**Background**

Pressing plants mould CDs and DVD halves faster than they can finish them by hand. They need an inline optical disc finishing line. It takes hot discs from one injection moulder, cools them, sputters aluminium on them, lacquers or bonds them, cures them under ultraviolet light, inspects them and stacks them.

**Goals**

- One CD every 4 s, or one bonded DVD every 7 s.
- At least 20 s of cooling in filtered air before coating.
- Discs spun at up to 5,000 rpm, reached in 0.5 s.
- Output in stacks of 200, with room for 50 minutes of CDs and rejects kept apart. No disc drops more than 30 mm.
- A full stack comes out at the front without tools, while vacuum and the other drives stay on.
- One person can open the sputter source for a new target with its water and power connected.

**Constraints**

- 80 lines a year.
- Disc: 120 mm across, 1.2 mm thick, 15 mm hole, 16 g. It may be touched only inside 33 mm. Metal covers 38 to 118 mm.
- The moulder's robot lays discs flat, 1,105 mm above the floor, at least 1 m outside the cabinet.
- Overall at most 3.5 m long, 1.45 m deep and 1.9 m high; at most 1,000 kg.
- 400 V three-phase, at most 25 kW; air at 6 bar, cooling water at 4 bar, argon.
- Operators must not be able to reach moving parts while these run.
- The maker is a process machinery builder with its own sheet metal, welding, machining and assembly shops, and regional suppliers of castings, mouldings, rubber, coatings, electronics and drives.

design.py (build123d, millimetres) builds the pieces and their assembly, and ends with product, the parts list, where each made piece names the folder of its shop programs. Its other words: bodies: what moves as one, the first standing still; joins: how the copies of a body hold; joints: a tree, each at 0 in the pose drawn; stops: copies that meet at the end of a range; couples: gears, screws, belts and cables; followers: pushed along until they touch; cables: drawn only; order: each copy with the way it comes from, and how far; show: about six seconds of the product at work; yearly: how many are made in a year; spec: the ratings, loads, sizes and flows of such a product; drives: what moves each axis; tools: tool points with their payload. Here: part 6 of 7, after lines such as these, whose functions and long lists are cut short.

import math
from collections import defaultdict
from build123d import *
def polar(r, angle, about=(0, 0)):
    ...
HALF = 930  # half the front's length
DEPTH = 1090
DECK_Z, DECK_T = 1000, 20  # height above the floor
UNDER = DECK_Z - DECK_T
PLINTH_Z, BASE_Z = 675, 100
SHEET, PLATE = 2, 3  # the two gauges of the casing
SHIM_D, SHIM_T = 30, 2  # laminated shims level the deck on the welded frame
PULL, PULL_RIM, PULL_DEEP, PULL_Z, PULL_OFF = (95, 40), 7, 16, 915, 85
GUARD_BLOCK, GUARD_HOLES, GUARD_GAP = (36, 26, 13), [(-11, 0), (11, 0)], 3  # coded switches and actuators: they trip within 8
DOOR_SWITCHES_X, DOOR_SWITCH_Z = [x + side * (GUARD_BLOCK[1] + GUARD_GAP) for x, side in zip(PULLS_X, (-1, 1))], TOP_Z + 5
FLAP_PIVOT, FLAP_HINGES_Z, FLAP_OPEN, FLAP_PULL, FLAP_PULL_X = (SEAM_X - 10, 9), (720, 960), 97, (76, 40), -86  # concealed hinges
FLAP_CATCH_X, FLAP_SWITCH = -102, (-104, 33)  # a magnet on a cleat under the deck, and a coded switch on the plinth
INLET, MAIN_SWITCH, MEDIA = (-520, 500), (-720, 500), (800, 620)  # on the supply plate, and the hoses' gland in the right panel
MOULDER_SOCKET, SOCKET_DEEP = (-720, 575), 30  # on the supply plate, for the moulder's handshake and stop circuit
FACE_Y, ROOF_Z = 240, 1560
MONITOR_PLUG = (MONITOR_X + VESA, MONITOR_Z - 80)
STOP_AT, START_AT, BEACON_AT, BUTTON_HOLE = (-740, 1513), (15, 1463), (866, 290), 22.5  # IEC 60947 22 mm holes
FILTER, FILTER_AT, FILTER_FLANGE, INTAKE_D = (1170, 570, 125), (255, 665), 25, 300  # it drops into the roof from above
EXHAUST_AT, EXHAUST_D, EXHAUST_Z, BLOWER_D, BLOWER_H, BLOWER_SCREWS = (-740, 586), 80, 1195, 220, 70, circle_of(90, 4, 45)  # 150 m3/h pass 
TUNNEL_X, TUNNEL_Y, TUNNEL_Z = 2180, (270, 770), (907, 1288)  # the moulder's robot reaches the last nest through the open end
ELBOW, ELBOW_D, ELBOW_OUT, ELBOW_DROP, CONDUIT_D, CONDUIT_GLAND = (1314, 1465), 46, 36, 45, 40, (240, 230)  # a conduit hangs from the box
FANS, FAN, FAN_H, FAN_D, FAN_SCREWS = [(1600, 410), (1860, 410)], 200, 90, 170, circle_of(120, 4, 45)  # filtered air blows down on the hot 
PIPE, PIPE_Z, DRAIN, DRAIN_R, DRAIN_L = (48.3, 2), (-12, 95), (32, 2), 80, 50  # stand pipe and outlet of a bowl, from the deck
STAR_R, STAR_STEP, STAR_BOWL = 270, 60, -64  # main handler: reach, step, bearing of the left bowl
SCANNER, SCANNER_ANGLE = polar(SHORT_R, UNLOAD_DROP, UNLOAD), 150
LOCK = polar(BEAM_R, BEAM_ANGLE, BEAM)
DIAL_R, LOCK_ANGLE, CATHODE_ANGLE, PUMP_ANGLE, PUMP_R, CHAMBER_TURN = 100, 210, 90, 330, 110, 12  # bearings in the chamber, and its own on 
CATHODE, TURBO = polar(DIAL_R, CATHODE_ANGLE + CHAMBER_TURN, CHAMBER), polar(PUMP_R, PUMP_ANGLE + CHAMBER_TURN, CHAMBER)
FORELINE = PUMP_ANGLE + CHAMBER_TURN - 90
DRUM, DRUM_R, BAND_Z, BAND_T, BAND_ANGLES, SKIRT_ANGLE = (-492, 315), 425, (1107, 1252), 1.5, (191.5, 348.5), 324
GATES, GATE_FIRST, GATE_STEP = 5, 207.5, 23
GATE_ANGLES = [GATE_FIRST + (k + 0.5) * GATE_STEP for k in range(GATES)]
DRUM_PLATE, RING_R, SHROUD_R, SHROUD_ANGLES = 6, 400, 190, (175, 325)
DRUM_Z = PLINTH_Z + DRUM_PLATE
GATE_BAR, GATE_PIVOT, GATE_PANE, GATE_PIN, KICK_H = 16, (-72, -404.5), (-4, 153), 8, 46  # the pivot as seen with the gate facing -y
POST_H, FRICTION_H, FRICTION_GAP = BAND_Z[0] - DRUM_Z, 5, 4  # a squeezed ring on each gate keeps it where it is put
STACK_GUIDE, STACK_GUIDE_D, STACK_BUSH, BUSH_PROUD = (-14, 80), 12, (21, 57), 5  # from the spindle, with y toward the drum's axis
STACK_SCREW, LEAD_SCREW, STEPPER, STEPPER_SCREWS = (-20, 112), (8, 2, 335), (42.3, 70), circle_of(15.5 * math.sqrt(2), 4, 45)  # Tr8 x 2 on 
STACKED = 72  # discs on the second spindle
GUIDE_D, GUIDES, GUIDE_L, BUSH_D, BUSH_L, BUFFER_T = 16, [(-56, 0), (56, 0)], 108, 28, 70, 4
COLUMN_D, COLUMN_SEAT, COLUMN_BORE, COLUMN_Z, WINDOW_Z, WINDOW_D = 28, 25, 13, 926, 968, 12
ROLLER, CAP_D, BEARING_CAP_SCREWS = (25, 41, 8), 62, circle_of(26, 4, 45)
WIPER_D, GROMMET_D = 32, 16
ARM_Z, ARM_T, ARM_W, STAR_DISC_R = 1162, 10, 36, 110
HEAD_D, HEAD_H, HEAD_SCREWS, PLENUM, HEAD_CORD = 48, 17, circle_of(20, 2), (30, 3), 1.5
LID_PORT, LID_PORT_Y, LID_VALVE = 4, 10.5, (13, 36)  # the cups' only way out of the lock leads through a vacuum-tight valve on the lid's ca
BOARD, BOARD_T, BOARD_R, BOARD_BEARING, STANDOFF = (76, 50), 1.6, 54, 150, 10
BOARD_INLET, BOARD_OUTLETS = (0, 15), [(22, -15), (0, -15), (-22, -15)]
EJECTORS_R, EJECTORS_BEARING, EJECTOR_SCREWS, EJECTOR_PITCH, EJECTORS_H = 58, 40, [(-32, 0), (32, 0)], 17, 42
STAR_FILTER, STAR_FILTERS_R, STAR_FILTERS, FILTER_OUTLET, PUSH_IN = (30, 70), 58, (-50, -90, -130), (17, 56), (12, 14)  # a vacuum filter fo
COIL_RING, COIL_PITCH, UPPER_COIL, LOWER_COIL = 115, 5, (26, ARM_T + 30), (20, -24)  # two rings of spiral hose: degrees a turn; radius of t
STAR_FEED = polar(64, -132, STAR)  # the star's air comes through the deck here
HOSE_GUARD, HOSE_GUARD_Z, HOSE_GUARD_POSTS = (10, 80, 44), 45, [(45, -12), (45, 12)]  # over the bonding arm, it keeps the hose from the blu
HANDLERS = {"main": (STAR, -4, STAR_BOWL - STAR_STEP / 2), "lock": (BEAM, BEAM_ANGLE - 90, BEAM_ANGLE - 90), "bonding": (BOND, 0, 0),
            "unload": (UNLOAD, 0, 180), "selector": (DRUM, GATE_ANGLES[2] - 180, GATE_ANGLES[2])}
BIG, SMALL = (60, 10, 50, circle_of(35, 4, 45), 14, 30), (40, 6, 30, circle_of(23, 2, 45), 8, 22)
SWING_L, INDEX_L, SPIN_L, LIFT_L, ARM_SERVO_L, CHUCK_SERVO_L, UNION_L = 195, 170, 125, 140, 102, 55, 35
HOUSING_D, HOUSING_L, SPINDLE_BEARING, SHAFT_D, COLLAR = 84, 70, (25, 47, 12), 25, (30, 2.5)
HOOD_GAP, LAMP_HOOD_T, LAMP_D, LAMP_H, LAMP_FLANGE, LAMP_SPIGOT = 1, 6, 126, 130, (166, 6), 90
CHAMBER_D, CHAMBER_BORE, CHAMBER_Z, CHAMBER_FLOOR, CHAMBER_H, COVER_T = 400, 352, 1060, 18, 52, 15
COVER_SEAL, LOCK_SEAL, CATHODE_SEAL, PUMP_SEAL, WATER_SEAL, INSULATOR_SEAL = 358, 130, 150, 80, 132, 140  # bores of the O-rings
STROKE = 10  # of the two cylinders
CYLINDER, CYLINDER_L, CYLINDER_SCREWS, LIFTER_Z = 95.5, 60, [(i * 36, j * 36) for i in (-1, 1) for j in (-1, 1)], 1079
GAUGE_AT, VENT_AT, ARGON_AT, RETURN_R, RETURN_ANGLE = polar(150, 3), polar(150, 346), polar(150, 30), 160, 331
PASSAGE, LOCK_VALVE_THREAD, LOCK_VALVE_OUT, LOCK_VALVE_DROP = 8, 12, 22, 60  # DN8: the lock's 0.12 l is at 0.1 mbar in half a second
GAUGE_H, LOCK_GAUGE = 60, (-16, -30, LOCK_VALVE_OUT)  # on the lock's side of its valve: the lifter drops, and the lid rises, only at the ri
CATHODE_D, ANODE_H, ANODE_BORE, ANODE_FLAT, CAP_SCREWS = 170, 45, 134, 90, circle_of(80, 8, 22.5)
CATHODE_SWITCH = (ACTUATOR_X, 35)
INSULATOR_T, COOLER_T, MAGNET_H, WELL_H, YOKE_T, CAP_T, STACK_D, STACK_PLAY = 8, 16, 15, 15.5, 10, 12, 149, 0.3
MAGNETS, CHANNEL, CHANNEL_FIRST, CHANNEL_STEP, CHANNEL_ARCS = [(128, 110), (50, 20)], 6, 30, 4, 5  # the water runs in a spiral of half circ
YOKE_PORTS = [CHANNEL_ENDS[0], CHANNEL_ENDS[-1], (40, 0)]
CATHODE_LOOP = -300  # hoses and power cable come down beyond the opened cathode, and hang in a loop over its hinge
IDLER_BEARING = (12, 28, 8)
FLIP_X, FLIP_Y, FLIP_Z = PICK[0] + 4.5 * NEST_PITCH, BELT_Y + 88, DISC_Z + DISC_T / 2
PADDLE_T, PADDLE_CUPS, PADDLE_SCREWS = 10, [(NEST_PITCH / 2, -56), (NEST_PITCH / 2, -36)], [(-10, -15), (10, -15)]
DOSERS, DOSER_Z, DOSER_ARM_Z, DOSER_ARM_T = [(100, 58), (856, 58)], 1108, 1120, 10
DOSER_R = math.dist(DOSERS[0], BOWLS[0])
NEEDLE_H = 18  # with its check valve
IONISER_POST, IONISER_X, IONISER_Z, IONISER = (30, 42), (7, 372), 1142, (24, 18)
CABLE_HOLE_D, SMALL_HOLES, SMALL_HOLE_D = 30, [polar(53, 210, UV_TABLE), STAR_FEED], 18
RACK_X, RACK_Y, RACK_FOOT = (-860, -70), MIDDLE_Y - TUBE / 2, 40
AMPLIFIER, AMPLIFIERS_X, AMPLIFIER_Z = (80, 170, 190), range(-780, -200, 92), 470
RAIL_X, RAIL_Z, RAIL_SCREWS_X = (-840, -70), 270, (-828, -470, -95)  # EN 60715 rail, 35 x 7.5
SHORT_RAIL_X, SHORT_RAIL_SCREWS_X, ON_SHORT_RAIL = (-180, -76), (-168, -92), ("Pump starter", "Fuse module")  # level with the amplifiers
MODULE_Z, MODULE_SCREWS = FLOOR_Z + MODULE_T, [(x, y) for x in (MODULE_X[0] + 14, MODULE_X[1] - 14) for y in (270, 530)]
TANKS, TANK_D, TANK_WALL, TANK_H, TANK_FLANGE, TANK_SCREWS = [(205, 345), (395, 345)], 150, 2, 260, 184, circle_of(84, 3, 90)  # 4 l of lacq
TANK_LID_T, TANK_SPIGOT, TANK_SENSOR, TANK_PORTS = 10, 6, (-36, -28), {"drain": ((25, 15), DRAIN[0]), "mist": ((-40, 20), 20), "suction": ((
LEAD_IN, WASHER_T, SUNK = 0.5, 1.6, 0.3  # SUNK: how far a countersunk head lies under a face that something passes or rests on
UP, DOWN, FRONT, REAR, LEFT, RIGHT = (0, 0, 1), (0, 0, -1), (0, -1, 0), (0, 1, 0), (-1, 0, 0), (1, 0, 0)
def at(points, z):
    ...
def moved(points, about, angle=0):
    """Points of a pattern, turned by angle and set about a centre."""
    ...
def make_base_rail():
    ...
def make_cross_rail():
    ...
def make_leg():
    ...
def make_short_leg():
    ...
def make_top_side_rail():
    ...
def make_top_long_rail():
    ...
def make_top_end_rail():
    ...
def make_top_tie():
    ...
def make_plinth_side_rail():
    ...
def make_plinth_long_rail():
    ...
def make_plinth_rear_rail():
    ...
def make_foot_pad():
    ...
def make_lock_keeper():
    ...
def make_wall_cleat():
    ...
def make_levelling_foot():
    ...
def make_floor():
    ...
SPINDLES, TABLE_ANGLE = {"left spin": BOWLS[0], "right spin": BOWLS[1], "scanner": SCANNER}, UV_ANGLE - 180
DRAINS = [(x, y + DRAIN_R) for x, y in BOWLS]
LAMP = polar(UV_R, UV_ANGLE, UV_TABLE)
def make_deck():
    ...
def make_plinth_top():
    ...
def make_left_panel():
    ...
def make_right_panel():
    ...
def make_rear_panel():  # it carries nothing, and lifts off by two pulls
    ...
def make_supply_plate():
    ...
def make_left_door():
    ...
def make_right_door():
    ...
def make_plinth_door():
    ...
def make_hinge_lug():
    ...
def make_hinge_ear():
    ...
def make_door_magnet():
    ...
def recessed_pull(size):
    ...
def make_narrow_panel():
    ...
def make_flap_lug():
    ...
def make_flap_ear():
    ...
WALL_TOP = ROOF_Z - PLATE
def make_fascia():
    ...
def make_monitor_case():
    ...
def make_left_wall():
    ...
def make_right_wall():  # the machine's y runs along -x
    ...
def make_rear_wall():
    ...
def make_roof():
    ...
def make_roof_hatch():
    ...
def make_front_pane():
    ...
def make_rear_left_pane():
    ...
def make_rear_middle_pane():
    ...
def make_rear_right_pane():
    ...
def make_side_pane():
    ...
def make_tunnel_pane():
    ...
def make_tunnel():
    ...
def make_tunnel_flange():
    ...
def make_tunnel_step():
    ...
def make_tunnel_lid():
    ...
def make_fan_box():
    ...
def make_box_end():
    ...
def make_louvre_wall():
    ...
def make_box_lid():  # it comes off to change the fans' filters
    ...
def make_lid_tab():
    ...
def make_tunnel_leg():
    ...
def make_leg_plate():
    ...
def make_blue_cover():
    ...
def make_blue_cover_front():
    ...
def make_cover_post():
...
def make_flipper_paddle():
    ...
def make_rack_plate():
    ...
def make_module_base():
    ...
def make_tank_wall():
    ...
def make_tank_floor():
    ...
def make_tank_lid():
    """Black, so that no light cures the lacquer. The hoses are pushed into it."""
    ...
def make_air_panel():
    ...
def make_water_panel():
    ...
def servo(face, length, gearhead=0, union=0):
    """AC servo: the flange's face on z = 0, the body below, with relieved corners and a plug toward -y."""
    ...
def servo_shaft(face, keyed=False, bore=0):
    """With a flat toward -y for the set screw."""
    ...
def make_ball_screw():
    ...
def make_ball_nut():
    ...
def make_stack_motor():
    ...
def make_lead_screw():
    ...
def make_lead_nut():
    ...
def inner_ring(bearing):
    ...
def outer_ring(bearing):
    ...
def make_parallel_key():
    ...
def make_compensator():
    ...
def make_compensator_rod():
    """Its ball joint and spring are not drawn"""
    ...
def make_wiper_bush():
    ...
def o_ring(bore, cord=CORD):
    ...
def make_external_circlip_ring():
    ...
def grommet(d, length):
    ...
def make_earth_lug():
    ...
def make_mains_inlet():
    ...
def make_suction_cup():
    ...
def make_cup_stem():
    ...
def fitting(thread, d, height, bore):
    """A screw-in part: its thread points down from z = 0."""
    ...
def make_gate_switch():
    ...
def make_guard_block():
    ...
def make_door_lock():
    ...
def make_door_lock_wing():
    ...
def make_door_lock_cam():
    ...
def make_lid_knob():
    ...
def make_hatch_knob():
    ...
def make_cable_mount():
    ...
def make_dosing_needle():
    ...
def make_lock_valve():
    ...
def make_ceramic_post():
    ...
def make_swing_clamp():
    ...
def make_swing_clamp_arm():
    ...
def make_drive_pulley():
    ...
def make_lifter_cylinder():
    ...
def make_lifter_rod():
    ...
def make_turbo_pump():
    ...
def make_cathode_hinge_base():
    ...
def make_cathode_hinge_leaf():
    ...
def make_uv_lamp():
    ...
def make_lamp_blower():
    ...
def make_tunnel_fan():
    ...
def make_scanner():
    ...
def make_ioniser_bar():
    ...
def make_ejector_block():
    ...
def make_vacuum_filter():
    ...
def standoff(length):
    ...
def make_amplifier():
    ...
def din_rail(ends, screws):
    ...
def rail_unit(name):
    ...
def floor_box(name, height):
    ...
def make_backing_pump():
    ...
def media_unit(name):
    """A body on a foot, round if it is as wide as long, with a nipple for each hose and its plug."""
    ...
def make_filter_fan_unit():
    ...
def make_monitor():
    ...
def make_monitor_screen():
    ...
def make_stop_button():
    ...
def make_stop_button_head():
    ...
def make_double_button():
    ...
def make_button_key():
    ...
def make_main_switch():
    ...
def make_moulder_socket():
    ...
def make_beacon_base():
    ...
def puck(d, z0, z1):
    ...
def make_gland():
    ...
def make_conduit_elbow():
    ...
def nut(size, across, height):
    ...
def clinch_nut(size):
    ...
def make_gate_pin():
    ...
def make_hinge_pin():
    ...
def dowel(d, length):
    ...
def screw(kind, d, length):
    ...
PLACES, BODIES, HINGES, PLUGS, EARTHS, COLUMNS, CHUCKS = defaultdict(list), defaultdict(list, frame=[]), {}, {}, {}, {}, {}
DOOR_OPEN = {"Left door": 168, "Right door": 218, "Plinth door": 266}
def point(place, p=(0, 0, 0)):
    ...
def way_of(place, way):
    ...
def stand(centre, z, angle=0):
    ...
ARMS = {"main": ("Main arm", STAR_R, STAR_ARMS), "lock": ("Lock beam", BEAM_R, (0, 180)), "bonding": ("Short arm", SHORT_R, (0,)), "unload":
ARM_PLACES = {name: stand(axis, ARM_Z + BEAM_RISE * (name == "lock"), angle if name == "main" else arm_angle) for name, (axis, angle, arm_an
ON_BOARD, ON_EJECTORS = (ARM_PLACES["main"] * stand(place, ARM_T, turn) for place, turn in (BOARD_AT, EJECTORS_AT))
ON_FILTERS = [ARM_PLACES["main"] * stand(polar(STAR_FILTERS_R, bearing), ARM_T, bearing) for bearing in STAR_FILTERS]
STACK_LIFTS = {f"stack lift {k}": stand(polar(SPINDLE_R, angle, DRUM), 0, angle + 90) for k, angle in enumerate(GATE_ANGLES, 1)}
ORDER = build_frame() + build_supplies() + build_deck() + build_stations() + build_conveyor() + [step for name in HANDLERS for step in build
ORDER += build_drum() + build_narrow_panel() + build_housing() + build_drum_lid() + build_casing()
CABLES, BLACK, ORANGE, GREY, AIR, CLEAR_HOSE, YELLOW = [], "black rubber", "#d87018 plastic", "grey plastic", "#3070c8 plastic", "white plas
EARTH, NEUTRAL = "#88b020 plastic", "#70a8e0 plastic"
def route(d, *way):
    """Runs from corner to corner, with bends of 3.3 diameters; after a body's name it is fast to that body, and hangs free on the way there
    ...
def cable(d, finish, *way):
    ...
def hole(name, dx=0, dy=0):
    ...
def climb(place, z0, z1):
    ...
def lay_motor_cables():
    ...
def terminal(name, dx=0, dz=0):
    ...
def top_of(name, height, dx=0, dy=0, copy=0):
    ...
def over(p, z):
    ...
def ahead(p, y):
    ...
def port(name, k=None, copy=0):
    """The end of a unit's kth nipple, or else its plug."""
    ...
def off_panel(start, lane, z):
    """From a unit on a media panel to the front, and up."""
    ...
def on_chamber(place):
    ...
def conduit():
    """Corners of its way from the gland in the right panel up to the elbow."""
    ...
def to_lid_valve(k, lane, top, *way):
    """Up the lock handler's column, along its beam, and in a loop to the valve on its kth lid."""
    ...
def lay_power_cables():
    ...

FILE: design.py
def lay_earth_wires():
    def lug(name, out=30):
        return [point(EARTHS[name], (0, -24 - back, 4.2)) for back in (out, 0)]

    def wire(d, k, lane, *way):
        start = terminal("Terminal block", 26 - 7 * (k % 3), 8 * (k // 3) - 12)
        cable(d, EARTH, start, (start[0], lane, start[2]), *way)

    rack, deck, panel = lug("rack", 76), lug("deck"), lug("supply plate", 50)
    wire(6, 0, 335, (rack[0][0], 335, rack[0][2]), *rack)
    wire(4, 1, 180, (-760, 180, 180), (deck[0][0], 180, 180), over(deck[0], 180), *deck)
    wire(6, 2, 290, (-760, 290, 190), (-63, 290, 190), (-63, 520, 190), (-63, 520, 440), (panel[0][0], 900, 440), *panel)
    for k, name in enumerate(DOOR_OPEN, 3):
        near, end = lug(name.lower(), 16)
        x, lane = end[0] + math.copysign(150, near[0] - end[0]), 80 + 5 * k
        wire(4, k, 220 - 6 * k, *[(x0, y, 176) for x0, y in ((-850, 220 - 6 * k), (-850, lane), (x, lane), (x, 60))], name.lower(), near, end)
    supply, (near, end), drop = top_of("Sputter supply", 137, 110, 140), lug("return", 46), polar(62, -45, TURBO)
    cable(6, EARTH, supply, over(supply, 545), (drop[0], 900, 545), *climb(drop, 545, 1022), over(near, 1022), near, end)


def lay_control_cables():
    def header(k, z):
        return climb(hole("header", *polar(8, 72 * k)), 690, z)

    gates = moved(GATE_SWITCHES, DRUM)
    past_ring, by_band = (polar(RING_R + out, GATE_ANGLES[-1] + 12, DRUM) for out in (-3, 12))  # over the gate ring the switches' lead keeps to the band, out of the discs' way
    for x, y in GATE_SWITCHES[:-1]:  # from switch to switch, inside the band
        cable(4, YELLOW, *at([polar(math.hypot(x, y), math.degrees(math.atan2(y, x)) + a, DRUM) for a in (0.85, 6, GATE_STEP - 6, GATE_STEP - 0.85)], BAND_Z[0] + 25))
    sides = [[point(place, (STACK_SCREW[0] + side * (STEPPER[0] / 2 + out), STACK_SCREW[1], DRUM_Z + 14)) for out in (0, 14)] for place in STACK_LIFTS.values() for side in (-1, 1)]
    for leaving, entering in zip(sides[1::2], sides[2::2]):  # from stack motor to stack motor
        cable(6, GREY, *leaving, *entering[::-1])
    fans = [[(x + side * (FAN / 2 + out), y, ELBOW[1]) for out in (0, 30)] for x, y in FANS for side in (-1, 1)]
    cable(4, GREY, fans[1][0], fans[2][0])
    gland, elbow = (HALF + 38, *CONDUIT_GLAND), (ELBOW[0], TUNNEL_Y[0] - ELBOW_OUT, ELBOW[1])
    socket = over(elbow, ELBOW[1] - ELBOW_DROP)
    cable(CONDUIT_D, BLACK, gland, *conduit(), socket)
    to_fans = CABLES[-1]["through"][1:] + route(4, socket, elbow, ahead(elbow, FANS[0][1]), fans[0][0])[1:]
    gauge, vent, valve = map(on_chamber, (GAUGE_AT, VENT_AT, polar(CHAMBER_D / 2 + LOCK_VALVE_OUT + 14, LOCK_ANGLE)))
    cathode_switch = at(moved([(CATHODE_SWITCH[0] + GUARD_BLOCK[0] / 2 + out, CATHODE_SWITCH[1]) for out in (122, 0)], CATHODE, CHAMBER_TURN), COVER_Z + 6)
    blower, ejectors = (EXHAUST_AT[0] + BLOWER_D / 2, EXHAUST_AT[1], WALL_TOP - 30), point(ON_EJECTORS, (EJECTOR_PITCH, 13, EJECTORS_H))
    lock_gauge, off_gauge = (point(PLACES["Vacuum gauge"][1], (0, 0, GAUGE_H + out)) for out in (0, 30))
    scanner, behind = polar(90, SCANNER_ANGLE, SCANNER), FACE_Y + PLATE
    ways = [("Line PLC", 7, *header(0, MONITOR_PLUG[1]), (MONITOR_PLUG[0], 290, MONITOR_PLUG[1]), (MONITOR_PLUG[0], FACE_Y, MONITOR_PLUG[1])),
            ("Line PLC", 5, *header(1, 1460), (*BEACON_AT, 1500), (*BEACON_AT, ROOF_Z - 16)),
            ("Line PLC", 5, *header(2, 1420), (700, 320, 1420), (START_AT[0], 320, START_AT[1]), (START_AT[0], behind + 45, START_AT[1])),
            ("Safety relay", 5, *header(3, 1440), (700, 335, 1440), (STOP_AT[0], 335, STOP_AT[1]), (STOP_AT[0], behind + 45, STOP_AT[1])),
            ("Control breaker", 7, *header(4, 1500), (760, 310, 1500), (760, FILTER_AT[1] - FILTER[1] / 2, 1500)),
            ("Line PLC", 6, (-20, 274, 830), *climb(hole("scanner"), 830, 1040), (*scanner, 1040)),
            ("Safety relay", 4, (-20, 280, 845), *climb(hole("scanner", 0, 8), 845, 1020), (-290, 200, 1020), (-190, 125, 1020), *climb(past_ring, 1020, 1114), *climb(by_band, 1129, 1166),
             (*gates[-1], 1166), (*gates[-1], BAND_Z[0] + 40)),
            *[("Safety relay", 4, *climb((x + 34 * side, 100), 680, 895), *climb((x + 34 * side, 14), 895, DOOR_SWITCH_Z), (x + GUARD_BLOCK[1] / 2 * side, 14, DOOR_SWITCH_Z))
              for x, side in zip(DOOR_SWITCHES_X, (-1, 1))],
            ("Safety relay", 4, (-20, 120, 700), (FLAP_SWITCH[0] - 12, 120, 700), (FLAP_SWITCH[0] - 12, 80, PLINTH_Z + 7), (FLAP_SWITCH[0] - 12, FLAP_SWITCH[1] + GUARD_BLOCK[1] / 2, PLINTH_Z + 7)),
            ("Safety relay", 4, *climb(hole("sensors", -6, 4), 680, 1020), (874, 800, 1020), over(cathode_switch[0], 1020), *cathode_switch),
            *[(unit, d, (55, 690, 800 + dy), *climb(hole("lamp", -5, dy), 800 + dy, 1330), (-520, blower[1], 1400), (-520, blower[1], blower[2] + dy), over(blower, blower[2] + dy))
              for unit, d, dy in (("Control breaker", 6, 5), ("Line PLC", 4, -4))],
            ("Line PLC", 4, (880, 110, 580), (880, gland[1], 580), (880, *gland[1:]), gland),
            ("Line PLC", 3, *up_column("main", -2, 1256), over(ejectors, 1256), ejectors),
            ("Line PLC", 4, *up_column("main", 2, 1248), *[point(ON_BOARD, p) for p in climb(BOARD_INLET, 1248 - ARM_Z - ARM_T, STANDOFF + 9)]),
            ("Servo amplifier", 6, (-20, 235, 715), (-230, 225, 715), point(STACK_LIFTS[f"stack lift {GATES}"], (50, STACK_SCREW[1], DRUM_Z + 14)), sides[-1][0]),
            ("Line PLC", 4, *climb(hole("left doser", -7, 0), 690, 1060), (65, 39, 1110), (65, 39, IONISER_Z)),
            *[("Line PLC", 4, over(end, z), end) for end, z in ((port("Dosing pump"), 380), (port("Dosing pump", copy=1), 388), (port("Degasser"), 396), (port("Mist extractor"), 550),
                                                                *[(point(place, (0, 0, 45)), 535) for place in PLACES["Level sensor"]])],
            *[(unit, 4, *off_panel(port(name, copy=copy), 140 - 5 * k, 540 + 5 * k)[::-1])
              for k, (unit, name, copy) in enumerate((("Line PLC", "Air service unit", 0), ("Line PLC", "Ejector terminal", 0), ("Sputter PLC", "Lifter valve", 0), ("Sputter PLC", "Lifter valve", 1),
                                                      ("Sputter PLC", "Water valve", 0), ("Sputter PLC", "Flow switch", 0), ("Sputter PLC", "Argon controller", 0)))],
            *[("Sputter PLC", 4, *climb((x, y + 22), 670, CHAMBER_Z - CYLINDER_L - STROKE)) for x, y in (LOCK, CATHODE)],
            *[("Sputter PLC", 4, *climb(hole("sensors", dx, dy), 690, z), (868, 800, z), *climb((872, place[1]), z, COVER_Z + top + 20), *climb(place, COVER_Z + top + 20, COVER_Z + top))
              for place, top, dx, dy, z in ((gauge, GAUGE_H, 0, 6, 1026), (vent, 45, 6, 4, 1032))],
            ("Sputter PLC", 4, *climb(hole("lock"), 690, 1085), (*valve, 1085)),
            *[("Sputter PLC", 3, *to_lid_valve(k, (3, -2), 1236, (22, 50), (22, LID_VALVE[0] / 2))) for k in range(2)],
            ("Sputter PLC", 6, (*TURBO, 680), (*TURBO, CHAMBER_Z - 185)),
            ("Sputter PLC", 4, *climb(hole("lock", -5, 5), 690, lock_gauge[2]), (*polar(70, LOCK_ANGLE + CHAMBER_TURN, off_gauge), lock_gauge[2]), off_gauge, lock_gauge)]
    chain_end = climb((AMPLIFIERS_X[0] - 15, RACK_Y - PLATE - 145), AMPLIFIER_Z - AMPLIFIER[2] / 2, 340)
    for k, (unit, d, *way) in enumerate(ways):
        *before, start = chain_end if unit == "Servo amplifier" else [terminal(unit, 4 * (k % 5) + 2, k - 19)]
        lane = 138 - 7 * (k % 6)
        cable(d, YELLOW if unit == "Safety relay" else GREY, *before, start, (start[0], lane, start[2]), *climb((88 - 7 * (k // 6), lane), start[2], way[0][2]), *way)
        if way[-1] == gland:  # it runs on inside the conduit
            CABLES[-1]["through"] += to_fans
    for unit, finish, lane, side in (("Line PLC", GREY, 246, 1), ("Safety relay", YELLOW, 238, -1)):  # to the moulder
        start, (x, z) = terminal(unit, -16, -19), (MOULDER_SOCKET[0], MOULDER_SOCKET[1] + 4 * side)
        cable(5, finish, start, ahead(start, lane), (-46, lane, start[2]), *climb((-46, 545 - 5 * side), start[2], z), (x, 940, z), (x, DEPTH - SOCKET_DEEP, z))


def up_column(name, side, top, lane=(2, -1)):
    """In at the column's window and up its bore; lane: toward the rear in the bore, and upward in the window."""
    axis, angle, _ = HANDLERS[name]
    unit, y, z = stand(axis, 0, angle), lane[0], WINDOW_Z + lane[1]
    return *climb(point(unit, (25 + 3 * side, -64, 0))[:2], 705, 944), name + " arm", *[point(unit, p) for p in ((side, -20, z), (side, y, z), (side, y, top))]


def coil(size, first, last, start, way=-1, short=0):
    """Spiral hose round the main handler's hub, from one bearing to another. start: where on its turn it begins, 0 outside and 90 on top; short: quarter turns left off its end."""
    (r, height), quarters, star, through = size, 4 * round(abs(last - first) / COIL_PITCH) - short, ARM_PLACES["main"], []
    for k in range(quarters + 1):
        bearing, (out, up), (d_out, d_up) = first + (last - first) * k / quarters, polar(r, start + 90 * k * way), polar(1, start + 90 * (k + 1) * way)
        through.append(["main arm", point(star, (*polar(COIL_RING + out, bearing), height + up)), way_of(star, (*polar(d_out, bearing), d_up))])
    return through

def lay_star_hoses():
    """Air runs through the lower ring, which takes up the star's swing, and the rear of the upper one to the ejectors; vacuum through a filter and seven turns to each head."""
    def on_star(d, *way):
        return route(d, "main arm", *[point(ARM_PLACES["main"], (*polar(r, bearing), z)) for r, bearing, z in way])

    top, span, feed = sum(UPPER_COIL), 35, STAR_FILTERS[-1] - 6
    inlet = point(ON_EJECTORS, (EJECTOR_PITCH, -2, EJECTORS_H))
    rising = route(6, *off_panel(port("Air distributor", 2), 190, 600), *climb(STAR_FEED, 600, DECK_Z + 20))
    falling = route(6, "main arm", point(ARM_PLACES["main"], (*polar(85, -16), top + 22)), over(inlet, ARM_Z + top + 22), inlet)
    CABLES.append({"d": 6, "finish": YELLOW, "through": rising + coil(LOWER_COIL, feed + 8, feed + 360, 0, 1) + coil(UPPER_COIL, feed + 360, STAR_FILTERS[0] + span + 5, 0, 1, 4) + falling})
    for k, (place, first, head) in enumerate(zip(ON_FILTERS, STAR_FILTERS, STAR_ARMS)):
        x, last = EJECTOR_PITCH * (1 - k), first + span
        outlet, socket = point(place, (FILTER_OUTLET[0] + PUSH_IN[1], 0, FILTER_OUTLET[1])), point(place, (0, 0, STAR_FILTER[1] + PUSH_IN[1]))
        ejector, valve = (point(ON_EJECTORS, (x, y, EJECTORS_H)) for y in (-14, 6))
        arch = socket[2] + 26
        cable(6, CLEAR_HOSE, "main arm", ejector, over(ejector, arch), over(socket, arch), socket)
        tail = on_star(6, (COIL_RING + 12, (last + head) / 2, top + 9), (COIL_RING + 45, head, top + 2), (COIL_RING + 85, head, 46), (STAR_R, head, 46), (STAR_R, head, ARM_T + PUSH_IN[1]))
        CABLES.append({"d": 6, "finish": YELLOW, "through": [["main arm", outlet, way_of(place, RIGHT)]] + coil(UPPER_COIL, first, last, 90, short=1) + tail})
        board = point(ON_BOARD, (*BOARD_OUTLETS[k], STANDOFF + 9))
        cable(3, "light grey plastic", "main arm", board, over(board, arch - 20 - 4 * k), over(valve, arch - 20 - 4 * k), valve)


def lay_lacquer_hoses():
    """From each tank through its pump and filter to the needle, the resin by way of the degasser; the lacquer runs back, and the mist is drawn off with it."""
    def arch(d, a, b, z):
        cable(d, CLEAR_HOSE, a, over(a, z), over(b, z), b)

    lid, beside, needle = MODULE_Z + PLATE + TANK_H, DOSER_ARM_Z + DOSER_ARM_T / 2, DOSER_ARM_Z + DOSER_ARM_T + NEEDLE_H
    for k, (tank, drain) in enumerate(zip(TANKS, DRAINS)):
        back, mist, suction = (moved([place], tank)[0] for place, _ in TANK_PORTS.values())
        arch(4, (*suction, MODULE_Z + PLATE + 2), port("Dosing pump", 0, k), lid + 35)
        arch(4, port("Dosing pump", 1, k), port("Lacquer filter", 0, k), MODULE_Z + 180)
        arch(20, (*mist, lid + TANK_LID_T), port("Mist extractor", k), lid + 80)
        cable(DRAIN[0], CLEAR_HOSE, *climb(drain, DECK_Z + SHEET - DRAIN_L, 750), *climb(back, 570, lid + TANK_LID_T))
    arch(4, port("Lacquer filter", 1, 1), port("Degasser", 0), MODULE_Z + 180)
    for name, start, place, doser, way, z in (("left doser", port("Lacquer filter", 1), hole("left doser", 3, 6), DOSERS[0], 1, 600), ("right doser", port("Degasser", 1), hole("right doser", 3, 5), DOSERS[1], -1, 610)):
        along_arm = [(50, 10, beside), (DOSER_R - 30, 10, beside), (DOSER_R - 30, 10, needle + 15), (DOSER_R, 0, needle + 15), (DOSER_R, 0, needle)]
        cable(4, CLEAR_HOSE, start, over(start, z), *climb(place, z, 1110), name, *[(doser[0] + out * way, doser[1] + back, up) for out, back, up in along_arm])


def lay_air_hoses():
    def loop(d, a, b, lane):
        cable(d, AIR, a, ahead(a, lane), ahead(b, lane), b)

    ejectors = iter(range(10))

    def from_ejector(*way):
        cable(4, AIR, *off_panel(port("Ejector terminal", next(ejectors)), 215, way[0][2]), *way)

    loop(8, port("Air service unit", 1), port("Air distributor", 0), 225)
    loop(8, port("Air distributor", 1), port("Ejector terminal", 10), 205)
    loop(6, port("Air distributor", 3), port("Lifter valve", 0), 250)
    loop(6, port("Air distributor", 4), port("Lifter valve", 0, 1), 180)
    loop(6, port("Lifter valve", 1, 1), port("Pressure regulator", 0), 235)  # the valve's pilot has the full 6 bar; only the mask lifter's way up has 1
    for name in ("selector", "unload", "bonding"):
        end, past = point(ARM_PLACES[name], (ARMS[name][1], 0, ARM_T + 14)), {"unload": [(60, 270, 705)], "selector": [(60, 270, 705), (-300, 270, 705)]}.get(name, [])
        from_ejector(*[(520, 295, 600), (100, 285, 600)] * bool(past), *past, *up_column(name, 0, 1204), over(end, 1204), end)
    for name, axis in SPINDLES.items():  # vacuum for the chucks
        past = {"scanner": [(520, 305, 590), (100, 300, 590), (60, 300, 715)]}.get(name, [])
        from_ejector(*past, *climb(axis, 715 if past else 590, UNDER - SPIN_L - UNION_L))
    for k in range(2):
        from_ejector(*to_lid_valve(k, (1.5, -0.5), 1230, (LID_VALVE[1] + 16, 45), (LID_VALVE[1] + 16, 0), (LID_VALVE[1], 0)))
    for k, (x, y) in enumerate(PADDLE_CUPS):  # they hang in a free loop beside the bracket, and join the paddle close to its axis
        cup, lane, under = (FLIP_X + x, FLIP_Y + y), FLIP_Y - 35 + 5 * k, FLIP_Z + PADDLE_TOP - PADDLE_T
        from_ejector(*climb(hole("conveyor", 6 - 12 * k, 12 * k - 6), 600, 1060 + 6 * k), (895, 440, 1060 + 6 * k), *climb((FLIP_X - 95, lane), 1060 + 6 * k, 980), *climb((FLIP_X - 45, lane), 980, 1055), "flipper",
                     (FLIP_X + 25, lane, under - 2.5), *climb((FLIP_X + 40, lane), under - 2.5, 1055), *climb(cup, 1055, under - 14))
    for copy, (x, y) in enumerate((LOCK, CATHODE)):
        for k, side in ((1, -15), (2, 15)):
            start = port("Pressure regulator", 1) if (copy, k) == (1, 1) else port("Lifter valve", k, copy)
            cable(6, AIR, *off_panel(start, 190 + 8 * k, 580), *climb((x + side, y), 580, CHAMBER_Z - CYLINDER_L - STROKE))


def lay_process_hoses():
    argon = on_chamber(ARGON_AT)
    cable(4, CLEAR_HOSE, *off_panel(port("Argon controller", 1), 200, 570), *climb(hole("sensors", 6, -4), 570, 1038), (878, 800, 1038), *climb((878, argon[1] - 15), 1038, 1160), (*argon, 1160), (*argon, COVER_Z + 14))
    inlets = [top_of("Backing pump", 290, 0, -110, copy) for copy in (0, 1)]
    cable(22, "stainless steel", *climb(hole("roughing"), COVER_Z - COVER_T / 2 - LOCK_VALVE_DROP, 740), over(inlets[0], 580), inlets[0])
    cable(25, "stainless steel", *at([polar(out, FORELINE, TURBO) for out in (62, 160)], CHAMBER_Z - 125), over(inlets[1], 580), inlets[1])
    for d, finish, y, z, end, lane in ((10, BLACK, -6, 4, port("Water valve", 0), 160), (10, BLACK, 6, 4, port("Flow switch", 0), 160), (8, AIR, -2, -7, port("Air service unit", 0), 170),
                                       (4, CLEAR_HOSE, 6, -6, port("Argon controller", 0), 190)):  # water in, water out, air, argon
        start = (HALF + 38, MEDIA[0] + y, MEDIA[1] + z)
        cable(d, finish, start, (max(end[0], 760), *start[1:]), *off_panel(end, lane, start[2])[::-1])
    supply = top_of("Sputter supply", 137, 150, 140)
    starts = (off_panel(port("Water valve", 1), 180, 560), off_panel(port("Flow switch", 1), 180, 548), (supply, over(supply, 560), (600, 900, 560)))
    for k, (start, place) in enumerate(zip(starts, YOKE_PORTS)):  # water in, water out, power
        top, (union, hinge) = COVER_Z + ANODE_H + STACK_H + 34, moved([place, (CATHODE_LOOP, place[1])], CATHODE, CHAMBER_TURN)
        cable(10, BLACK, *start, *climb(hole("cathode", *polar(7, 120 * k)), start[-1][2], 1425), *climb(hinge, 1425, 1388), "cathode", *climb(union, top + 8, top))
    cable(EXHAUST_D, GREY, (LAMP[0] - LAMP_SPIGOT, LAMP[1], EXHAUST_Z), *climb(EXHAUST_AT, EXHAUST_Z, WALL_TOP - BLOWER_H - 20))


for lay in (lay_motor_cables, lay_power_cables, lay_earth_wires, lay_control_cables, lay_air_hoses, lay_star_hoses, lay_lacquer_hoses, lay_process_hoses):
    lay()


def copies(name, piece):
    return [place * piece for place in PLACES[name]]


if __name__ == "__main__":
    assembly = Compound(children=[
        *copies("Base rail", make_base_rail()),  # Base rail
        *copies("Cross rail", make_cross_rail()),  # Cross rail
        *copies("Foot pad", make_foot_pad()),  # Foot pad
        *copies("Leg", make_leg()),  # Leg
        *copies("Short leg", make_short_leg()),  # Short leg
        *copies("Plinth side rail", make_plinth_side_rail()),  # Plinth side rail
        *copies("Plinth long rail", make_plinth_long_rail()),  # Plinth long rail
        *copies("Plinth rear rail", make_plinth_rear_rail()),  # Plinth rear rail
        *copies("Top side rail", make_top_side_rail()),  # Top side rail
        *copies("Top end rail", make_top_end_rail()),  # Top end rail
        *copies("Top long rail", make_top_long_rail()),  # Top long rail
        *copies("Top tie", make_top_tie()),  # Top tie
        *copies("Hinge lug", make_hinge_lug()),  # Hinge lug
        *copies("Lock keeper", make_lock_keeper()),  # Lock keeper
        *copies("Levelling foot", make_levelling_foot()),  # Levelling foot
        *copies("Nut M16", nut(16, 24, 14.8)),  # Nut M16
        *copies("Floor", make_floor()),  # Floor
        *copies("Rack plate", make_rack_plate()),  # Rack plate
        *copies("Clinch nut M6", clinch_nut(6)),  # Clinch nut M6
        *copies("Clinch nut M5", clinch_nut(5)),  # Clinch nut M5
        *copies("Servo amplifier", make_amplifier()),  # Servo amplifier
        *copies("Earth lug", make_earth_lug()),  # Earth lug
        *copies("Lock washer", ring(11, 6.4, 0.7)),  # Lock washer
        *copies("Mounting rail", din_rail(RAIL_X, RAIL_SCREWS_X)),  # Mounting rail
        *copies("Short rail", din_rail(SHORT_RAIL_X, SHORT_RAIL_SCREWS_X)),  # Short rail
        *copies("Terminal block", rail_unit("Terminal block")),  # Terminal block
        *copies("Main breaker", rail_unit("Main breaker")),  # Main breaker
        *copies("Control breaker", rail_unit("Control breaker")),  # Control breaker
        *copies("Contactor", rail_unit("Contactor")),  # Contactor
        *copies("Drive breaker", rail_unit("Drive breaker")),  # Drive breaker
        *copies("Sputter breaker", rail_unit("Sputter breaker")),  # Sputter breaker
        *copies("Lamp breaker", rail_unit("Lamp breaker")),  # Lamp breaker
        *copies("Safety relay", rail_unit("Safety relay")),  # Safety relay
        *copies("Control supply", rail_unit("Control supply")),  # Control supply
        *copies("Line PLC", rail_unit("Line PLC")),  # Line PLC
        *copies("Sputter PLC", rail_unit("Sputter PLC")),  # Sputter PLC
        *copies("Pump starter", rail_unit("Pump starter")),  # Pump starter
        *copies("Fuse module", rail_unit("Fuse module")),  # Fuse module
        *copies("Backing pump", make_backing_pump()),  # Backing pump
        *copies("Sputter supply", floor_box("Sputter supply", 137)),  # Sputter supply
        *copies("Lamp ballast", floor_box("Lamp ballast", 200)),  # Lamp ballast
        *copies("Module base", make_module_base()),  # Module base
        *copies("Tank floor", make_tank_floor()),  # Tank floor
        *copies("Tank wall", make_tank_wall()),  # Tank wall
        *copies("Tank lid", make_tank_lid()),  # Tank lid
        *copies("Air panel", make_air_panel()),  # Air panel
        *copies("Water panel", make_water_panel()),  # Water panel
        *copies("Level sensor", fitting(12, 15, 45, 0)),  # Level sensor
        *copies("Dosing pump", media_unit("Dosing pump")),  # Dosing pump
        *copies("Lacquer filter", media_unit("Lacquer filter")),  # Lacquer filter
        *copies("Degasser", media_unit("Degasser")),  # Degasser
        *copies("Mist extractor", media_unit("Mist extractor")),  # Mist extractor
        *copies("Air service unit", media_unit("Air service unit")),  # Air service unit
        *copies("Air distributor", media_unit("Air distributor")),  # Air distributor
        *copies("Pressure regulator", media_unit("Pressure regulator")),  # Pressure regulator
        *copies("Lifter valve", media_unit("Lifter valve")),  # Lifter valve
        *copies("Ejector terminal", media_unit("Ejector terminal")),  # Ejector terminal
        *copies("Water valve", media_unit("Water valve")),  # Water valve
        *copies("Flow switch", media_unit("Flow switch")),  # Flow switch
        *copies("Argon controller", media_unit("Argon controller")),  # Argon controller
        *copies("Plinth top", make_plinth_top()),  # Plinth top
        *copies("Deck", make_deck()),  # Deck
        *copies("Deck shim", ring(SHIM_D, 9, SHIM_T)),  # Deck shim
        *copies("Washer M6", ring(12, 6.4, WASHER_T)),  # Washer M6
        *copies("Deck grommet", grommet(CABLE_HOLE_D, DECK_T)),  # Deck grommet
        *copies("Table grommet", grommet(SMALL_HOLE_D, DECK_T)),  # Table grommet
        *copies("Carriage", make_carriage()),  # Carriage
        *copies("Column", make_column()),  # Column
        *copies("Long column", make_long_column()),  # Long column
        *copies("Ball bush", ring(BUSH_D, GUIDE_D + 0.04, BUSH_L)),  # Ball bush
        *copies("Roller bearing outer ring", outer_ring(ROLLER)),  # Roller bearing outer ring
        *copies("Roller bearing inner ring", inner_ring(ROLLER)),  # Roller bearing inner ring
        *copies("Bearing cap", make_bearing_cap()),  # Bearing cap
        *copies("Circlip", make_external_circlip_ring()),  # Circlip
        *copies("Swing servo", servo(BIG, SWING_L, 70)),  # Swing servo
        *copies("Swing servo shaft", servo_shaft(BIG, keyed=True)),  # Swing servo shaft
        *copies("Guide shaft", make_guide_shaft()),  # Guide shaft
        *copies("Buffer ring", ring(26, GUIDE_D - 0.4, BUFFER_T)),  # Buffer ring
        *copies("Foot plate", make_foot_plate()),  # Foot plate
        *copies("Lift servo", servo(BIG, LIFT_L)),  # Lift servo
        *copies("Ball screw", make_ball_screw()),  # Ball screw
        *copies("Ball nut", make_ball_nut()),  # Ball nut
        *copies("Wiper bush", make_wiper_bush()),  # Wiper bush
        *copies("Spindle housing", make_spindle_housing()),  # Spindle housing
        *copies("Spindle shaft", make_spindle_shaft()),  # Spindle shaft
        *copies("Spindle bearing outer ring", outer_ring(SPINDLE_BEARING)),  # Spindle bearing outer ring
        *copies("Spindle bearing inner ring", inner_ring(SPINDLE_BEARING)),  # Spindle bearing inner ring
        *copies("Spin servo", servo(BIG, SPIN_L, union=UNION_L)),  # Spin servo
        *copies("Spin servo shaft", servo_shaft(BIG, bore=5)),  # Spin servo shaft
        *copies("Hose fitting", fitting(5, 9, 14, 2.5)),  # Hose fitting
        *copies("Index servo", servo(BIG, INDEX_L, 70)),  # Index servo
        *copies("Index servo shaft", servo_shaft(BIG)),  # Index servo shaft
        *copies("Chamber post", make_chamber_post()),  # Chamber post
        *copies("Chamber", make_chamber()),  # Chamber
        *copies("Chamber cover", make_chamber_cover()),  # Chamber cover
        *copies("Shaft seal", ring(40.2, SHAFT_D - 0.8, 7)),  # Shaft seal
        *copies("Rod seal", ring(28.2, 19, 5)),  # Rod seal
        *copies("Dial shaft", make_dial_shaft()),  # Dial shaft
        *copies("O-ring 80", o_ring(PUMP_SEAL)),  # O-ring 80
        *copies("Turbo pump", make_turbo_pump()),  # Turbo pump
        *copies("Dial", make_dial()),  # Dial
        *copies("Lifter cylinder", make_lifter_cylinder()),  # Lifter cylinder
        *copies("Lifter rod", make_lifter_rod()),  # Lifter rod
        *copies("Lifter plate", make_lifter_plate()),  # Lifter plate
        *copies("Disc carrier", make_disc_carrier()),  # Disc carrier
        *copies("O-ring 358", o_ring(COVER_SEAL)),  # O-ring 358
        *copies("O-ring 130", o_ring(LOCK_SEAL)),  # O-ring 130
        *copies("O-ring 150", o_ring(CATHODE_SEAL)),  # O-ring 150
        *copies("Outer mask", make_outer_mask()),  # Outer mask
        *copies("Vacuum gauge", fitting(10, 32, GAUGE_H, 4)),  # Vacuum gauge
        *copies("Vent valve", fitting(10, 22, 45, 4)),  # Vent valve
        *copies("Lock valve", make_lock_valve()),  # Lock valve
        *copies("Outer magnet", ring(*MAGNETS[0], MAGNET_H)),  # Outer magnet
        *copies("Inner magnet", ring(*MAGNETS[1], MAGNET_H)),  # Inner magnet
        *copies("Magnet yoke", make_magnet_yoke()),  # Magnet yoke
        *copies("Cathode hinge base", make_cathode_hinge_base()),  # Cathode hinge base
        *copies("Cathode hinge leaf", make_cathode_hinge_leaf()),  # Cathode hinge leaf
        *copies("Cooling plate", make_cooling_plate()),  # Cooling plate
        *copies("Insulator", make_insulator()),  # Insulator
        *copies("O-ring 140", o_ring(INSULATOR_SEAL)),  # O-ring 140
        *copies("Anode body", make_anode_body()),  # Anode body
        *copies("O-ring 132", o_ring(WATER_SEAL)),  # O-ring 132
        *copies("Cathode cap", make_cathode_cap()),  # Cathode cap
        *copies("Clamp ring", make_clamp_ring()),  # Clamp ring
        *copies("Cathode union", fitting(10, 17, 34, 6)),  # Cathode union
        *copies("Cathode terminal", fitting(10, 17, 34, 0)),  # Cathode terminal
        *copies("Target", make_target()),  # Target
        *copies("Inner mask", make_inner_mask()),  # Inner mask
        *copies("Ceramic post", make_ceramic_post()),  # Ceramic post
        *copies("Swing clamp", make_swing_clamp()),  # Swing clamp
        *copies("Swing clamp arm", make_swing_clamp_arm()),  # Swing clamp arm
        *copies("Guard switch", make_guard_block()),  # Guard switch
        *copies("Guard actuator", make_guard_block()),  # Guard actuator
        *copies("Spin chuck", make_spin_chuck()),  # Spin chuck
        *copies("Chuck pad", make_chuck_pad()),  # Chuck pad
        *copies("Disc", discs(1)),  # Disc
        *copies("Bowl floor", make_bowl_floor()),  # Bowl floor
        *copies("Bowl wall", make_bowl_wall()),  # Bowl wall
        *copies("Bowl top", make_bowl_top()),  # Bowl top
        *copies("Stand pipe", make_stand_pipe()),  # Stand pipe
        *copies("Drain pipe", make_drain_pipe()),  # Drain pipe
        *copies("Splash ring", make_splash_ring()),  # Splash ring
        *copies("Scanner", make_scanner()),  # Scanner
        *copies("UV table", make_uv_table()),  # UV table
        *copies("UV chuck", make_uv_chuck()),  # UV chuck
        *copies("Light baffle", make_light_baffle()),  # Light baffle
        *copies("Chuck servo", servo(SMALL, CHUCK_SERVO_L)),  # Chuck servo
        *copies("Chuck servo shaft", servo_shaft(SMALL)),  # Chuck servo shaft
        *copies("Hub", make_hub()),  # Hub
        *copies("Parallel key", make_parallel_key()),  # Parallel key
        *copies("Dwell post", make_dwell_post()),  # Dwell post
        *copies("Nest", make_nest()),  # Nest
        *copies("Hood post", make_hood_post()),  # Hood post
        *copies("Lamp hood", make_lamp_hood()),  # Lamp hood
        *copies("UV lamp", make_uv_lamp()),  # UV lamp
        *copies("Doser bracket", make_doser_bracket()),  # Doser bracket
        *copies("Arm servo", servo(SMALL, ARM_SERVO_L, 42)),  # Arm servo
        *copies("Arm servo shaft", servo_shaft(SMALL)),  # Arm servo shaft
        *copies("Dosing arm", make_dosing_arm()),  # Dosing arm
        *copies("Dosing needle", make_dosing_needle()),  # Dosing needle
        *copies("Ioniser post", make_ioniser_post()),  # Ioniser post
        *copies("Ioniser bar", make_ioniser_bar()),  # Ioniser bar
        *copies("Drive pulley", make_drive_pulley()),  # Drive pulley
        *copies("Idler axle", make_idler_axle()),  # Idler axle
        *copies("Idler", make_idler()),  # Idler
        *copies("Conveyor belt", make_conveyor_belt()),  # Conveyor belt
        *copies("Idler bearing outer ring", outer_ring(IDLER_BEARING)),  # Idler bearing outer ring
        *copies("Idler bearing inner ring", inner_ring(IDLER_BEARING)),  # Idler bearing inner ring
        *copies("Rear cheek", make_rear_cheek()),  # Rear cheek
        *copies("Idler spacer", make_idler_spacer()),  # Idler spacer
        *copies("Belt bed", make_belt_bed()),  # Belt bed
        *copies("Front cheek", make_front_cheek()),  # Front cheek
        *copies("Conveyor stand", make_conveyor_stand()),  # Conveyor stand
        *copies("Flipper bracket", make_flipper_bracket()),  # Flipper bracket
        *copies("Flipper hub", make_flipper_hub()),  # Flipper hub
        *copies("Flipper paddle", make_flipper_paddle()),  # Flipper paddle
        *copies("Cup stem", make_cup_stem()),  # Cup stem
        *copies("Suction cup", make_suction_cup()),  # Suction cup
        *copies("Suction head", make_suction_head()),  # Suction head
        *copies("Main arm", make_main_arm()),  # Main arm
        *copies("Arm grommet", grommet(GROMMET_D, ARM_T)),  # Arm grommet
        *copies("Head seal", o_ring(PLENUM[0], HEAD_CORD)),  # Head seal
        *copies("Standoff", standoff(STANDOFF)),  # Standoff
        *copies("Ejector block", make_ejector_block()),  # Ejector block
        *copies("Vacuum filter", make_vacuum_filter()),  # Vacuum filter
        *copies("Push-in fitting", fitting(5, *PUSH_IN, 2.5)),  # Push-in fitting
        *copies("Valve board", make_valve_board()),  # Valve board
        *copies("Lock lid", make_lock_lid()),  # Lock lid
        *copies("Lid cap", make_lid_cap()),  # Lid cap
        *copies("Lid valve", fitting(5, *LID_VALVE, 2)),  # Lid valve
        *copies("Compensator", make_compensator()),  # Compensator
        *copies("Compensator rod", make_compensator_rod()),  # Compensator rod
        *copies("Lock beam", make_lock_beam()),  # Lock beam
        *copies("Short arm", make_short_arm()),  # Short arm
        *copies("Long standoff", standoff(HOSE_GUARD_Z)),  # Long standoff
        *copies("Hose guard", make_hose_guard()),  # Hose guard
        *copies("Selector arm", make_selector_arm()),  # Selector arm
        *copies("Narrow panel", make_narrow_panel()),  # Narrow panel
        *copies("Flap lug", make_flap_lug()),  # Flap lug
        *copies("Flap ear", make_flap_ear()),  # Flap ear
        *copies("Flap pull", recessed_pull(FLAP_PULL)),  # Flap pull
        *copies("Door pull", recessed_pull(PULL)),  # Door pull
        *copies("Drum base", make_drum_base()),  # Drum base
        *copies("Drum shroud", make_drum_shroud()),  # Drum shroud
        *copies("Spindle seat", make_spindle_seat()),  # Spindle seat
        *copies("Drum post", make_drum_post()),  # Drum post
        *copies("Gate ring", make_gate_ring()),  # Gate ring
        *copies("Drum band", make_drum_band()),  # Drum band
        *copies("Lid ring", make_lid_ring()),  # Lid ring
        *copies("Gate pin", make_gate_pin()),  # Gate pin
        *copies("Gate switch", make_gate_switch()),  # Gate switch
        *copies("Filler pane", make_filler_pane()),  # Filler pane
        *copies("Gate bar", make_gate_bar()),  # Gate bar
        *copies("Friction ring", ring(15, GATE_PIN - 0.3, FRICTION_H)),  # Friction ring
        *copies("Gate pane", make_gate_pane()),  # Gate pane
        *copies("Gate grip", make_gate_grip()),  # Gate grip
        *copies("Kick strip", make_kick_strip()),  # Kick strip
        *copies("Spindle foot", make_spindle_foot()),  # Spindle foot
        *copies("Spindle rod", make_spindle_rod()),  # Spindle rod
        *copies("Stack collar", make_stack_collar()),  # Stack collar
        *copies("Stack fork", make_stack_fork()),  # Stack fork
        *copies("Stack guide", make_stack_guide()),  # Stack guide
        *copies("Stack bush", ring(STACK_BUSH[0], STACK_GUIDE_D + 0.04, STACK_BUSH[1])),  # Stack bush
        *copies("Stop tube", make_stop_tube()),  # Stop tube
        *copies("Screw steady", make_screw_steady()),  # Screw steady
        *copies("Stack motor", make_stack_motor()),  # Stack motor
        *copies("Lead screw", make_lead_screw()),  # Lead screw
        *copies("Lead nut", make_lead_nut()),  # Lead nut
        *copies("Disc stack", discs(STACKED)),  # Disc stack
        *copies("Fascia", make_fascia()),  # Fascia
        *copies("Monitor case", make_monitor_case()),  # Monitor case
        *copies("Left wall", make_left_wall()),  # Left wall
        *copies("Right wall", make_right_wall()),  # Right wall
        *copies("Rear wall", make_rear_wall()),  # Rear wall
        *copies("Roof", make_roof()),  # Roof
        *copies("Roof hatch", make_roof_hatch()),  # Roof hatch
        *copies("Hatch knob", make_hatch_knob()),  # Hatch knob
        *copies("Cable mount", make_cable_mount()),  # Cable mount
        *copies("Wall cleat", make_wall_cleat()),  # Wall cleat
        *copies("Lamp blower", make_lamp_blower()),  # Lamp blower
        *copies("Front pane", make_front_pane()),  # Front pane
        *copies("Side pane", make_side_pane()),  # Side pane
        *copies("Rear left pane", make_rear_left_pane()),  # Rear left pane
        *copies("Rear middle pane", make_rear_middle_pane()),  # Rear middle pane
        *copies("Rear right pane", make_rear_right_pane()),  # Rear right pane
        *copies("Monitor", make_monitor()),  # Monitor
        *copies("Monitor screen", make_monitor_screen()),  # Monitor screen
        *copies("Stop button", make_stop_button()),  # Stop button
        *copies("Stop button head", make_stop_button_head()),  # Stop button head
        *copies("Panel nut", nut(22, 27, 6)),  # Panel nut
        *copies("Double button", make_double_button()),  # Double button
        *copies("Start key", make_button_key()),  # Start key
        *copies("Beacon base", make_beacon_base()),  # Beacon base
        *copies("Beacon lamp", puck(68, 31, 78)),  # Beacon lamp
        *copies("Beacon sounder", puck(68, 78, 154)),  # Beacon sounder
        *copies("Halt key", make_button_key()),  # Halt key
        *copies("Filter fan unit", make_filter_fan_unit()),  # Filter fan unit
        *copies("Drum lid", make_drum_lid()),  # Drum lid
        *copies("Stack pin foot", make_stack_pin_foot()),  # Stack pin foot
        *copies("Stack pin", make_stack_pin()),  # Stack pin
        *copies("Light guard", make_light_guard()),  # Light guard
        *copies("Shield post", make_shield_post()),  # Shield post
        *copies("Hub shield", make_hub_shield()),  # Hub shield
        *copies("Rear panel", make_rear_panel()),  # Rear panel
        *copies("Supply plate", make_supply_plate()),  # Supply plate
        *copies("Moulder socket", make_moulder_socket()),  # Moulder socket
        *copies("Main switch", make_main_switch()),  # Main switch
        *copies("Cable gland", make_gland()),  # Cable gland
        *copies("Mains inlet", make_mains_inlet()),  # Mains inlet
        *copies("Gland nut", nut(40, 50, 7)),  # Gland nut
        *copies("Nut M5", nut(5, 8, 4.7)),  # Nut M5
        *copies("Left panel", make_left_panel()),  # Left panel
        *copies("Right panel", make_right_panel()),  # Right panel
        *copies("Tunnel", make_tunnel()),  # Tunnel

        *copies("Tunnel flange", make_tunnel_flange()),  # Tunnel flange
        *copies("Tunnel pane", make_tunnel_pane()),  # Tunnel pane
        *copies("Tunnel lid", make_tunnel_lid()),  # Tunnel lid
        *copies("Lid tab", make_lid_tab()),  # Lid tab
        *copies("Lid knob", make_lid_knob()),  # Lid knob
        *copies("Tunnel step", make_tunnel_step()),  # Tunnel step
        *copies("Fan box", make_fan_box()),  # Fan box
        *copies("Louvre wall", make_louvre_wall()),  # Louvre wall
        *copies("Box end", make_box_end()),  # Box end
        *copies("Box lid", make_box_lid()),  # Box lid
        *copies("Conduit elbow", make_conduit_elbow()),  # Conduit elbow
        *copies("Conduit gland", make_gland()),  # Conduit gland
        *copies("Tunnel fan", make_tunnel_fan()),  # Tunnel fan
        *copies("Tunnel leg", make_tunnel_leg()),  # Tunnel leg
        *copies("Leg plate", make_leg_plate()),  # Leg plate
        *copies("Blue cover", make_blue_cover()),  # Blue cover
        *copies("Blue cover front", make_blue_cover_front()),  # Blue cover front
        *copies("Cover post", make_cover_post()),  # Cover post
        *copies("Tall cover post", make_tall_cover_post()),  # Tall cover post
        *copies("Door magnet", make_door_magnet()),  # Door magnet
        *copies("Left door", make_left_door()),  # Left door
        *copies("Hinge ear", make_hinge_ear()),  # Hinge ear
        *copies("Hinge pin", make_hinge_pin()),  # Hinge pin
        *copies("Right door", make_right_door()),  # Right door
        *copies("Plinth door", make_plinth_door()),  # Plinth door
        *copies("Door lock", make_door_lock()),  # Door lock
        *copies("Door lock wing", make_door_lock_wing()),  # Door lock wing
        *copies("Door lock cam", make_door_lock_cam()),  # Door lock cam
        *copies("Dowel 4x12", dowel(4, 12)),  # Dowel 4x12
        *copies("Button screw M4x10", screw("Button", 4, 10)),  # Button screw M4x10
        *copies("Button screw M4x16", screw("Button", 4, 16)),  # Button screw M4x16
        *copies("Button screw M4x20", screw("Button", 4, 20)),  # Button screw M4x20
        *copies("Button screw M4x8, thread lock", screw("Button", 4, 8)),  # Button screw M4x8, thread lock
        *copies("Button screw M5x10", screw("Button", 5, 10)),  # Button screw M5x10
        *copies("Button screw M5x10, thread lock", screw("Button", 5, 10)),  # Button screw M5x10, thread lock
        *copies("Button screw M5x12", screw("Button", 5, 12)),  # Button screw M5x12
        *copies("Button screw M5x12, thread lock", screw("Button", 5, 12)),  # Button screw M5x12, thread lock
        *copies("Button screw M5x16", screw("Button", 5, 16)),  # Button screw M5x16
        *copies("Button screw M5x16, thread lock", screw("Button", 5, 16)),  # Button screw M5x16, thread lock
        *copies("Button screw M5x8", screw("Button", 5, 8)),  # Button screw M5x8
        *copies("Button screw M6x10", screw("Button", 6, 10)),  # Button screw M6x10
        *copies("Button screw M6x12", screw("Button", 6, 12)),  # Button screw M6x12
        *copies("Button screw M6x12, thread lock", screw("Button", 6, 12)),  # Button screw M6x12, thread lock
        *copies("Button screw M6x16", screw("Button", 6, 16)),  # Button screw M6x16
        *copies("Button screw M6x20, thread lock", screw("Button", 6, 20)),  # Button screw M6x20, thread lock
        *copies("Button screw M6x25", screw("Button", 6, 25)),  # Button screw M6x25
        *copies("Button screw M8x25", screw("Button", 8, 25)),  # Button screw M8x25
        *copies("Cap screw M3x16, thread lock", screw("Cap", 3, 16)),  # Cap screw M3x16, thread lock
        *copies("Cap screw M3x6, thread lock", screw("Cap", 3, 6)),  # Cap screw M3x6, thread lock
        *copies("Cap screw M3x8, thread lock", screw("Cap", 3, 8)),  # Cap screw M3x8, thread lock
        *copies("Cap screw M4x10, thread lock", screw("Cap", 4, 10)),  # Cap screw M4x10, thread lock
        *copies("Cap screw M4x16, thread lock", screw("Cap", 4, 16)),  # Cap screw M4x16, thread lock
        *copies("Cap screw M4x20", screw("Cap", 4, 20)),  # Cap screw M4x20
        *copies("Cap screw M4x20, thread lock", screw("Cap", 4, 20)),  # Cap screw M4x20, thread lock
        *copies("Cap screw M4x25, thread lock", screw("Cap", 4, 25)),  # Cap screw M4x25, thread lock
        *copies("Cap screw M4x50, thread lock", screw("Cap", 4, 50)),  # Cap screw M4x50, thread lock
        *copies("Cap screw M5x16, thread lock", screw("Cap", 5, 16)),  # Cap screw M5x16, thread lock
        *copies("Cap screw M5x20, thread lock", screw("Cap", 5, 20)),  # Cap screw M5x20, thread lock
        *copies("Cap screw M5x75, thread lock", screw("Cap", 5, 75)),  # Cap screw M5x75, thread lock
        *copies("Cap screw M5x8, thread lock", screw("Cap", 5, 8)),  # Cap screw M5x8, thread lock
        *copies("Cap screw M5x90, thread lock", screw("Cap", 5, 90)),  # Cap screw M5x90, thread lock
        *copies("Cap screw M6x20", screw("Cap", 6, 20)),  # Cap screw M6x20
        *copies("Cap screw M6x25, thread lock", screw("Cap", 6, 25)),  # Cap screw M6x25, thread lock
        *copies("Cap screw M8x20, thread lock", screw("Cap", 8, 20)),  # Cap screw M8x20, thread lock
        *copies("Cap screw M8x25, thread lock", screw("Cap", 8, 25)),  # Cap screw M8x25, thread lock
        *copies("Cap screw M8x80, thread lock", screw("Cap", 8, 80)),  # Cap screw M8x80, thread lock
        *copies("Cap screw M8x90, thread lock", screw("Cap", 8, 90)),  # Cap screw M8x90, thread lock
        *copies("Set screw M4x8, thread lock", screw("Set", 4, 8)),  # Set screw M4x8, thread lock
        *copies("Set screw M5x10, thread lock", screw("Set", 5, 10)),  # Set screw M5x10, thread lock
        *copies("Set screw M5x6, thread lock", screw("Set", 5, 6)),  # Set screw M5x6, thread lock
        *copies("Set screw M6x16, thread lock", screw("Set", 6, 16)),  # Set screw M6x16, thread lock
        *copies("Sunk screw M3x10", screw("Sunk", 3, 10)),  # Sunk screw M3x10
        *copies("Sunk screw M3x10, thread lock", screw("Sunk", 3, 10)),  # Sunk screw M3x10, thread lock
        *copies("Sunk screw M5x16, thread lock", screw("Sunk", 5, 16)),  # Sunk screw M5x16, thread lock
        *copies("Sunk screw M5x20, thread lock", screw("Sunk", 5, 20)),  # Sunk screw M5x20, thread lock
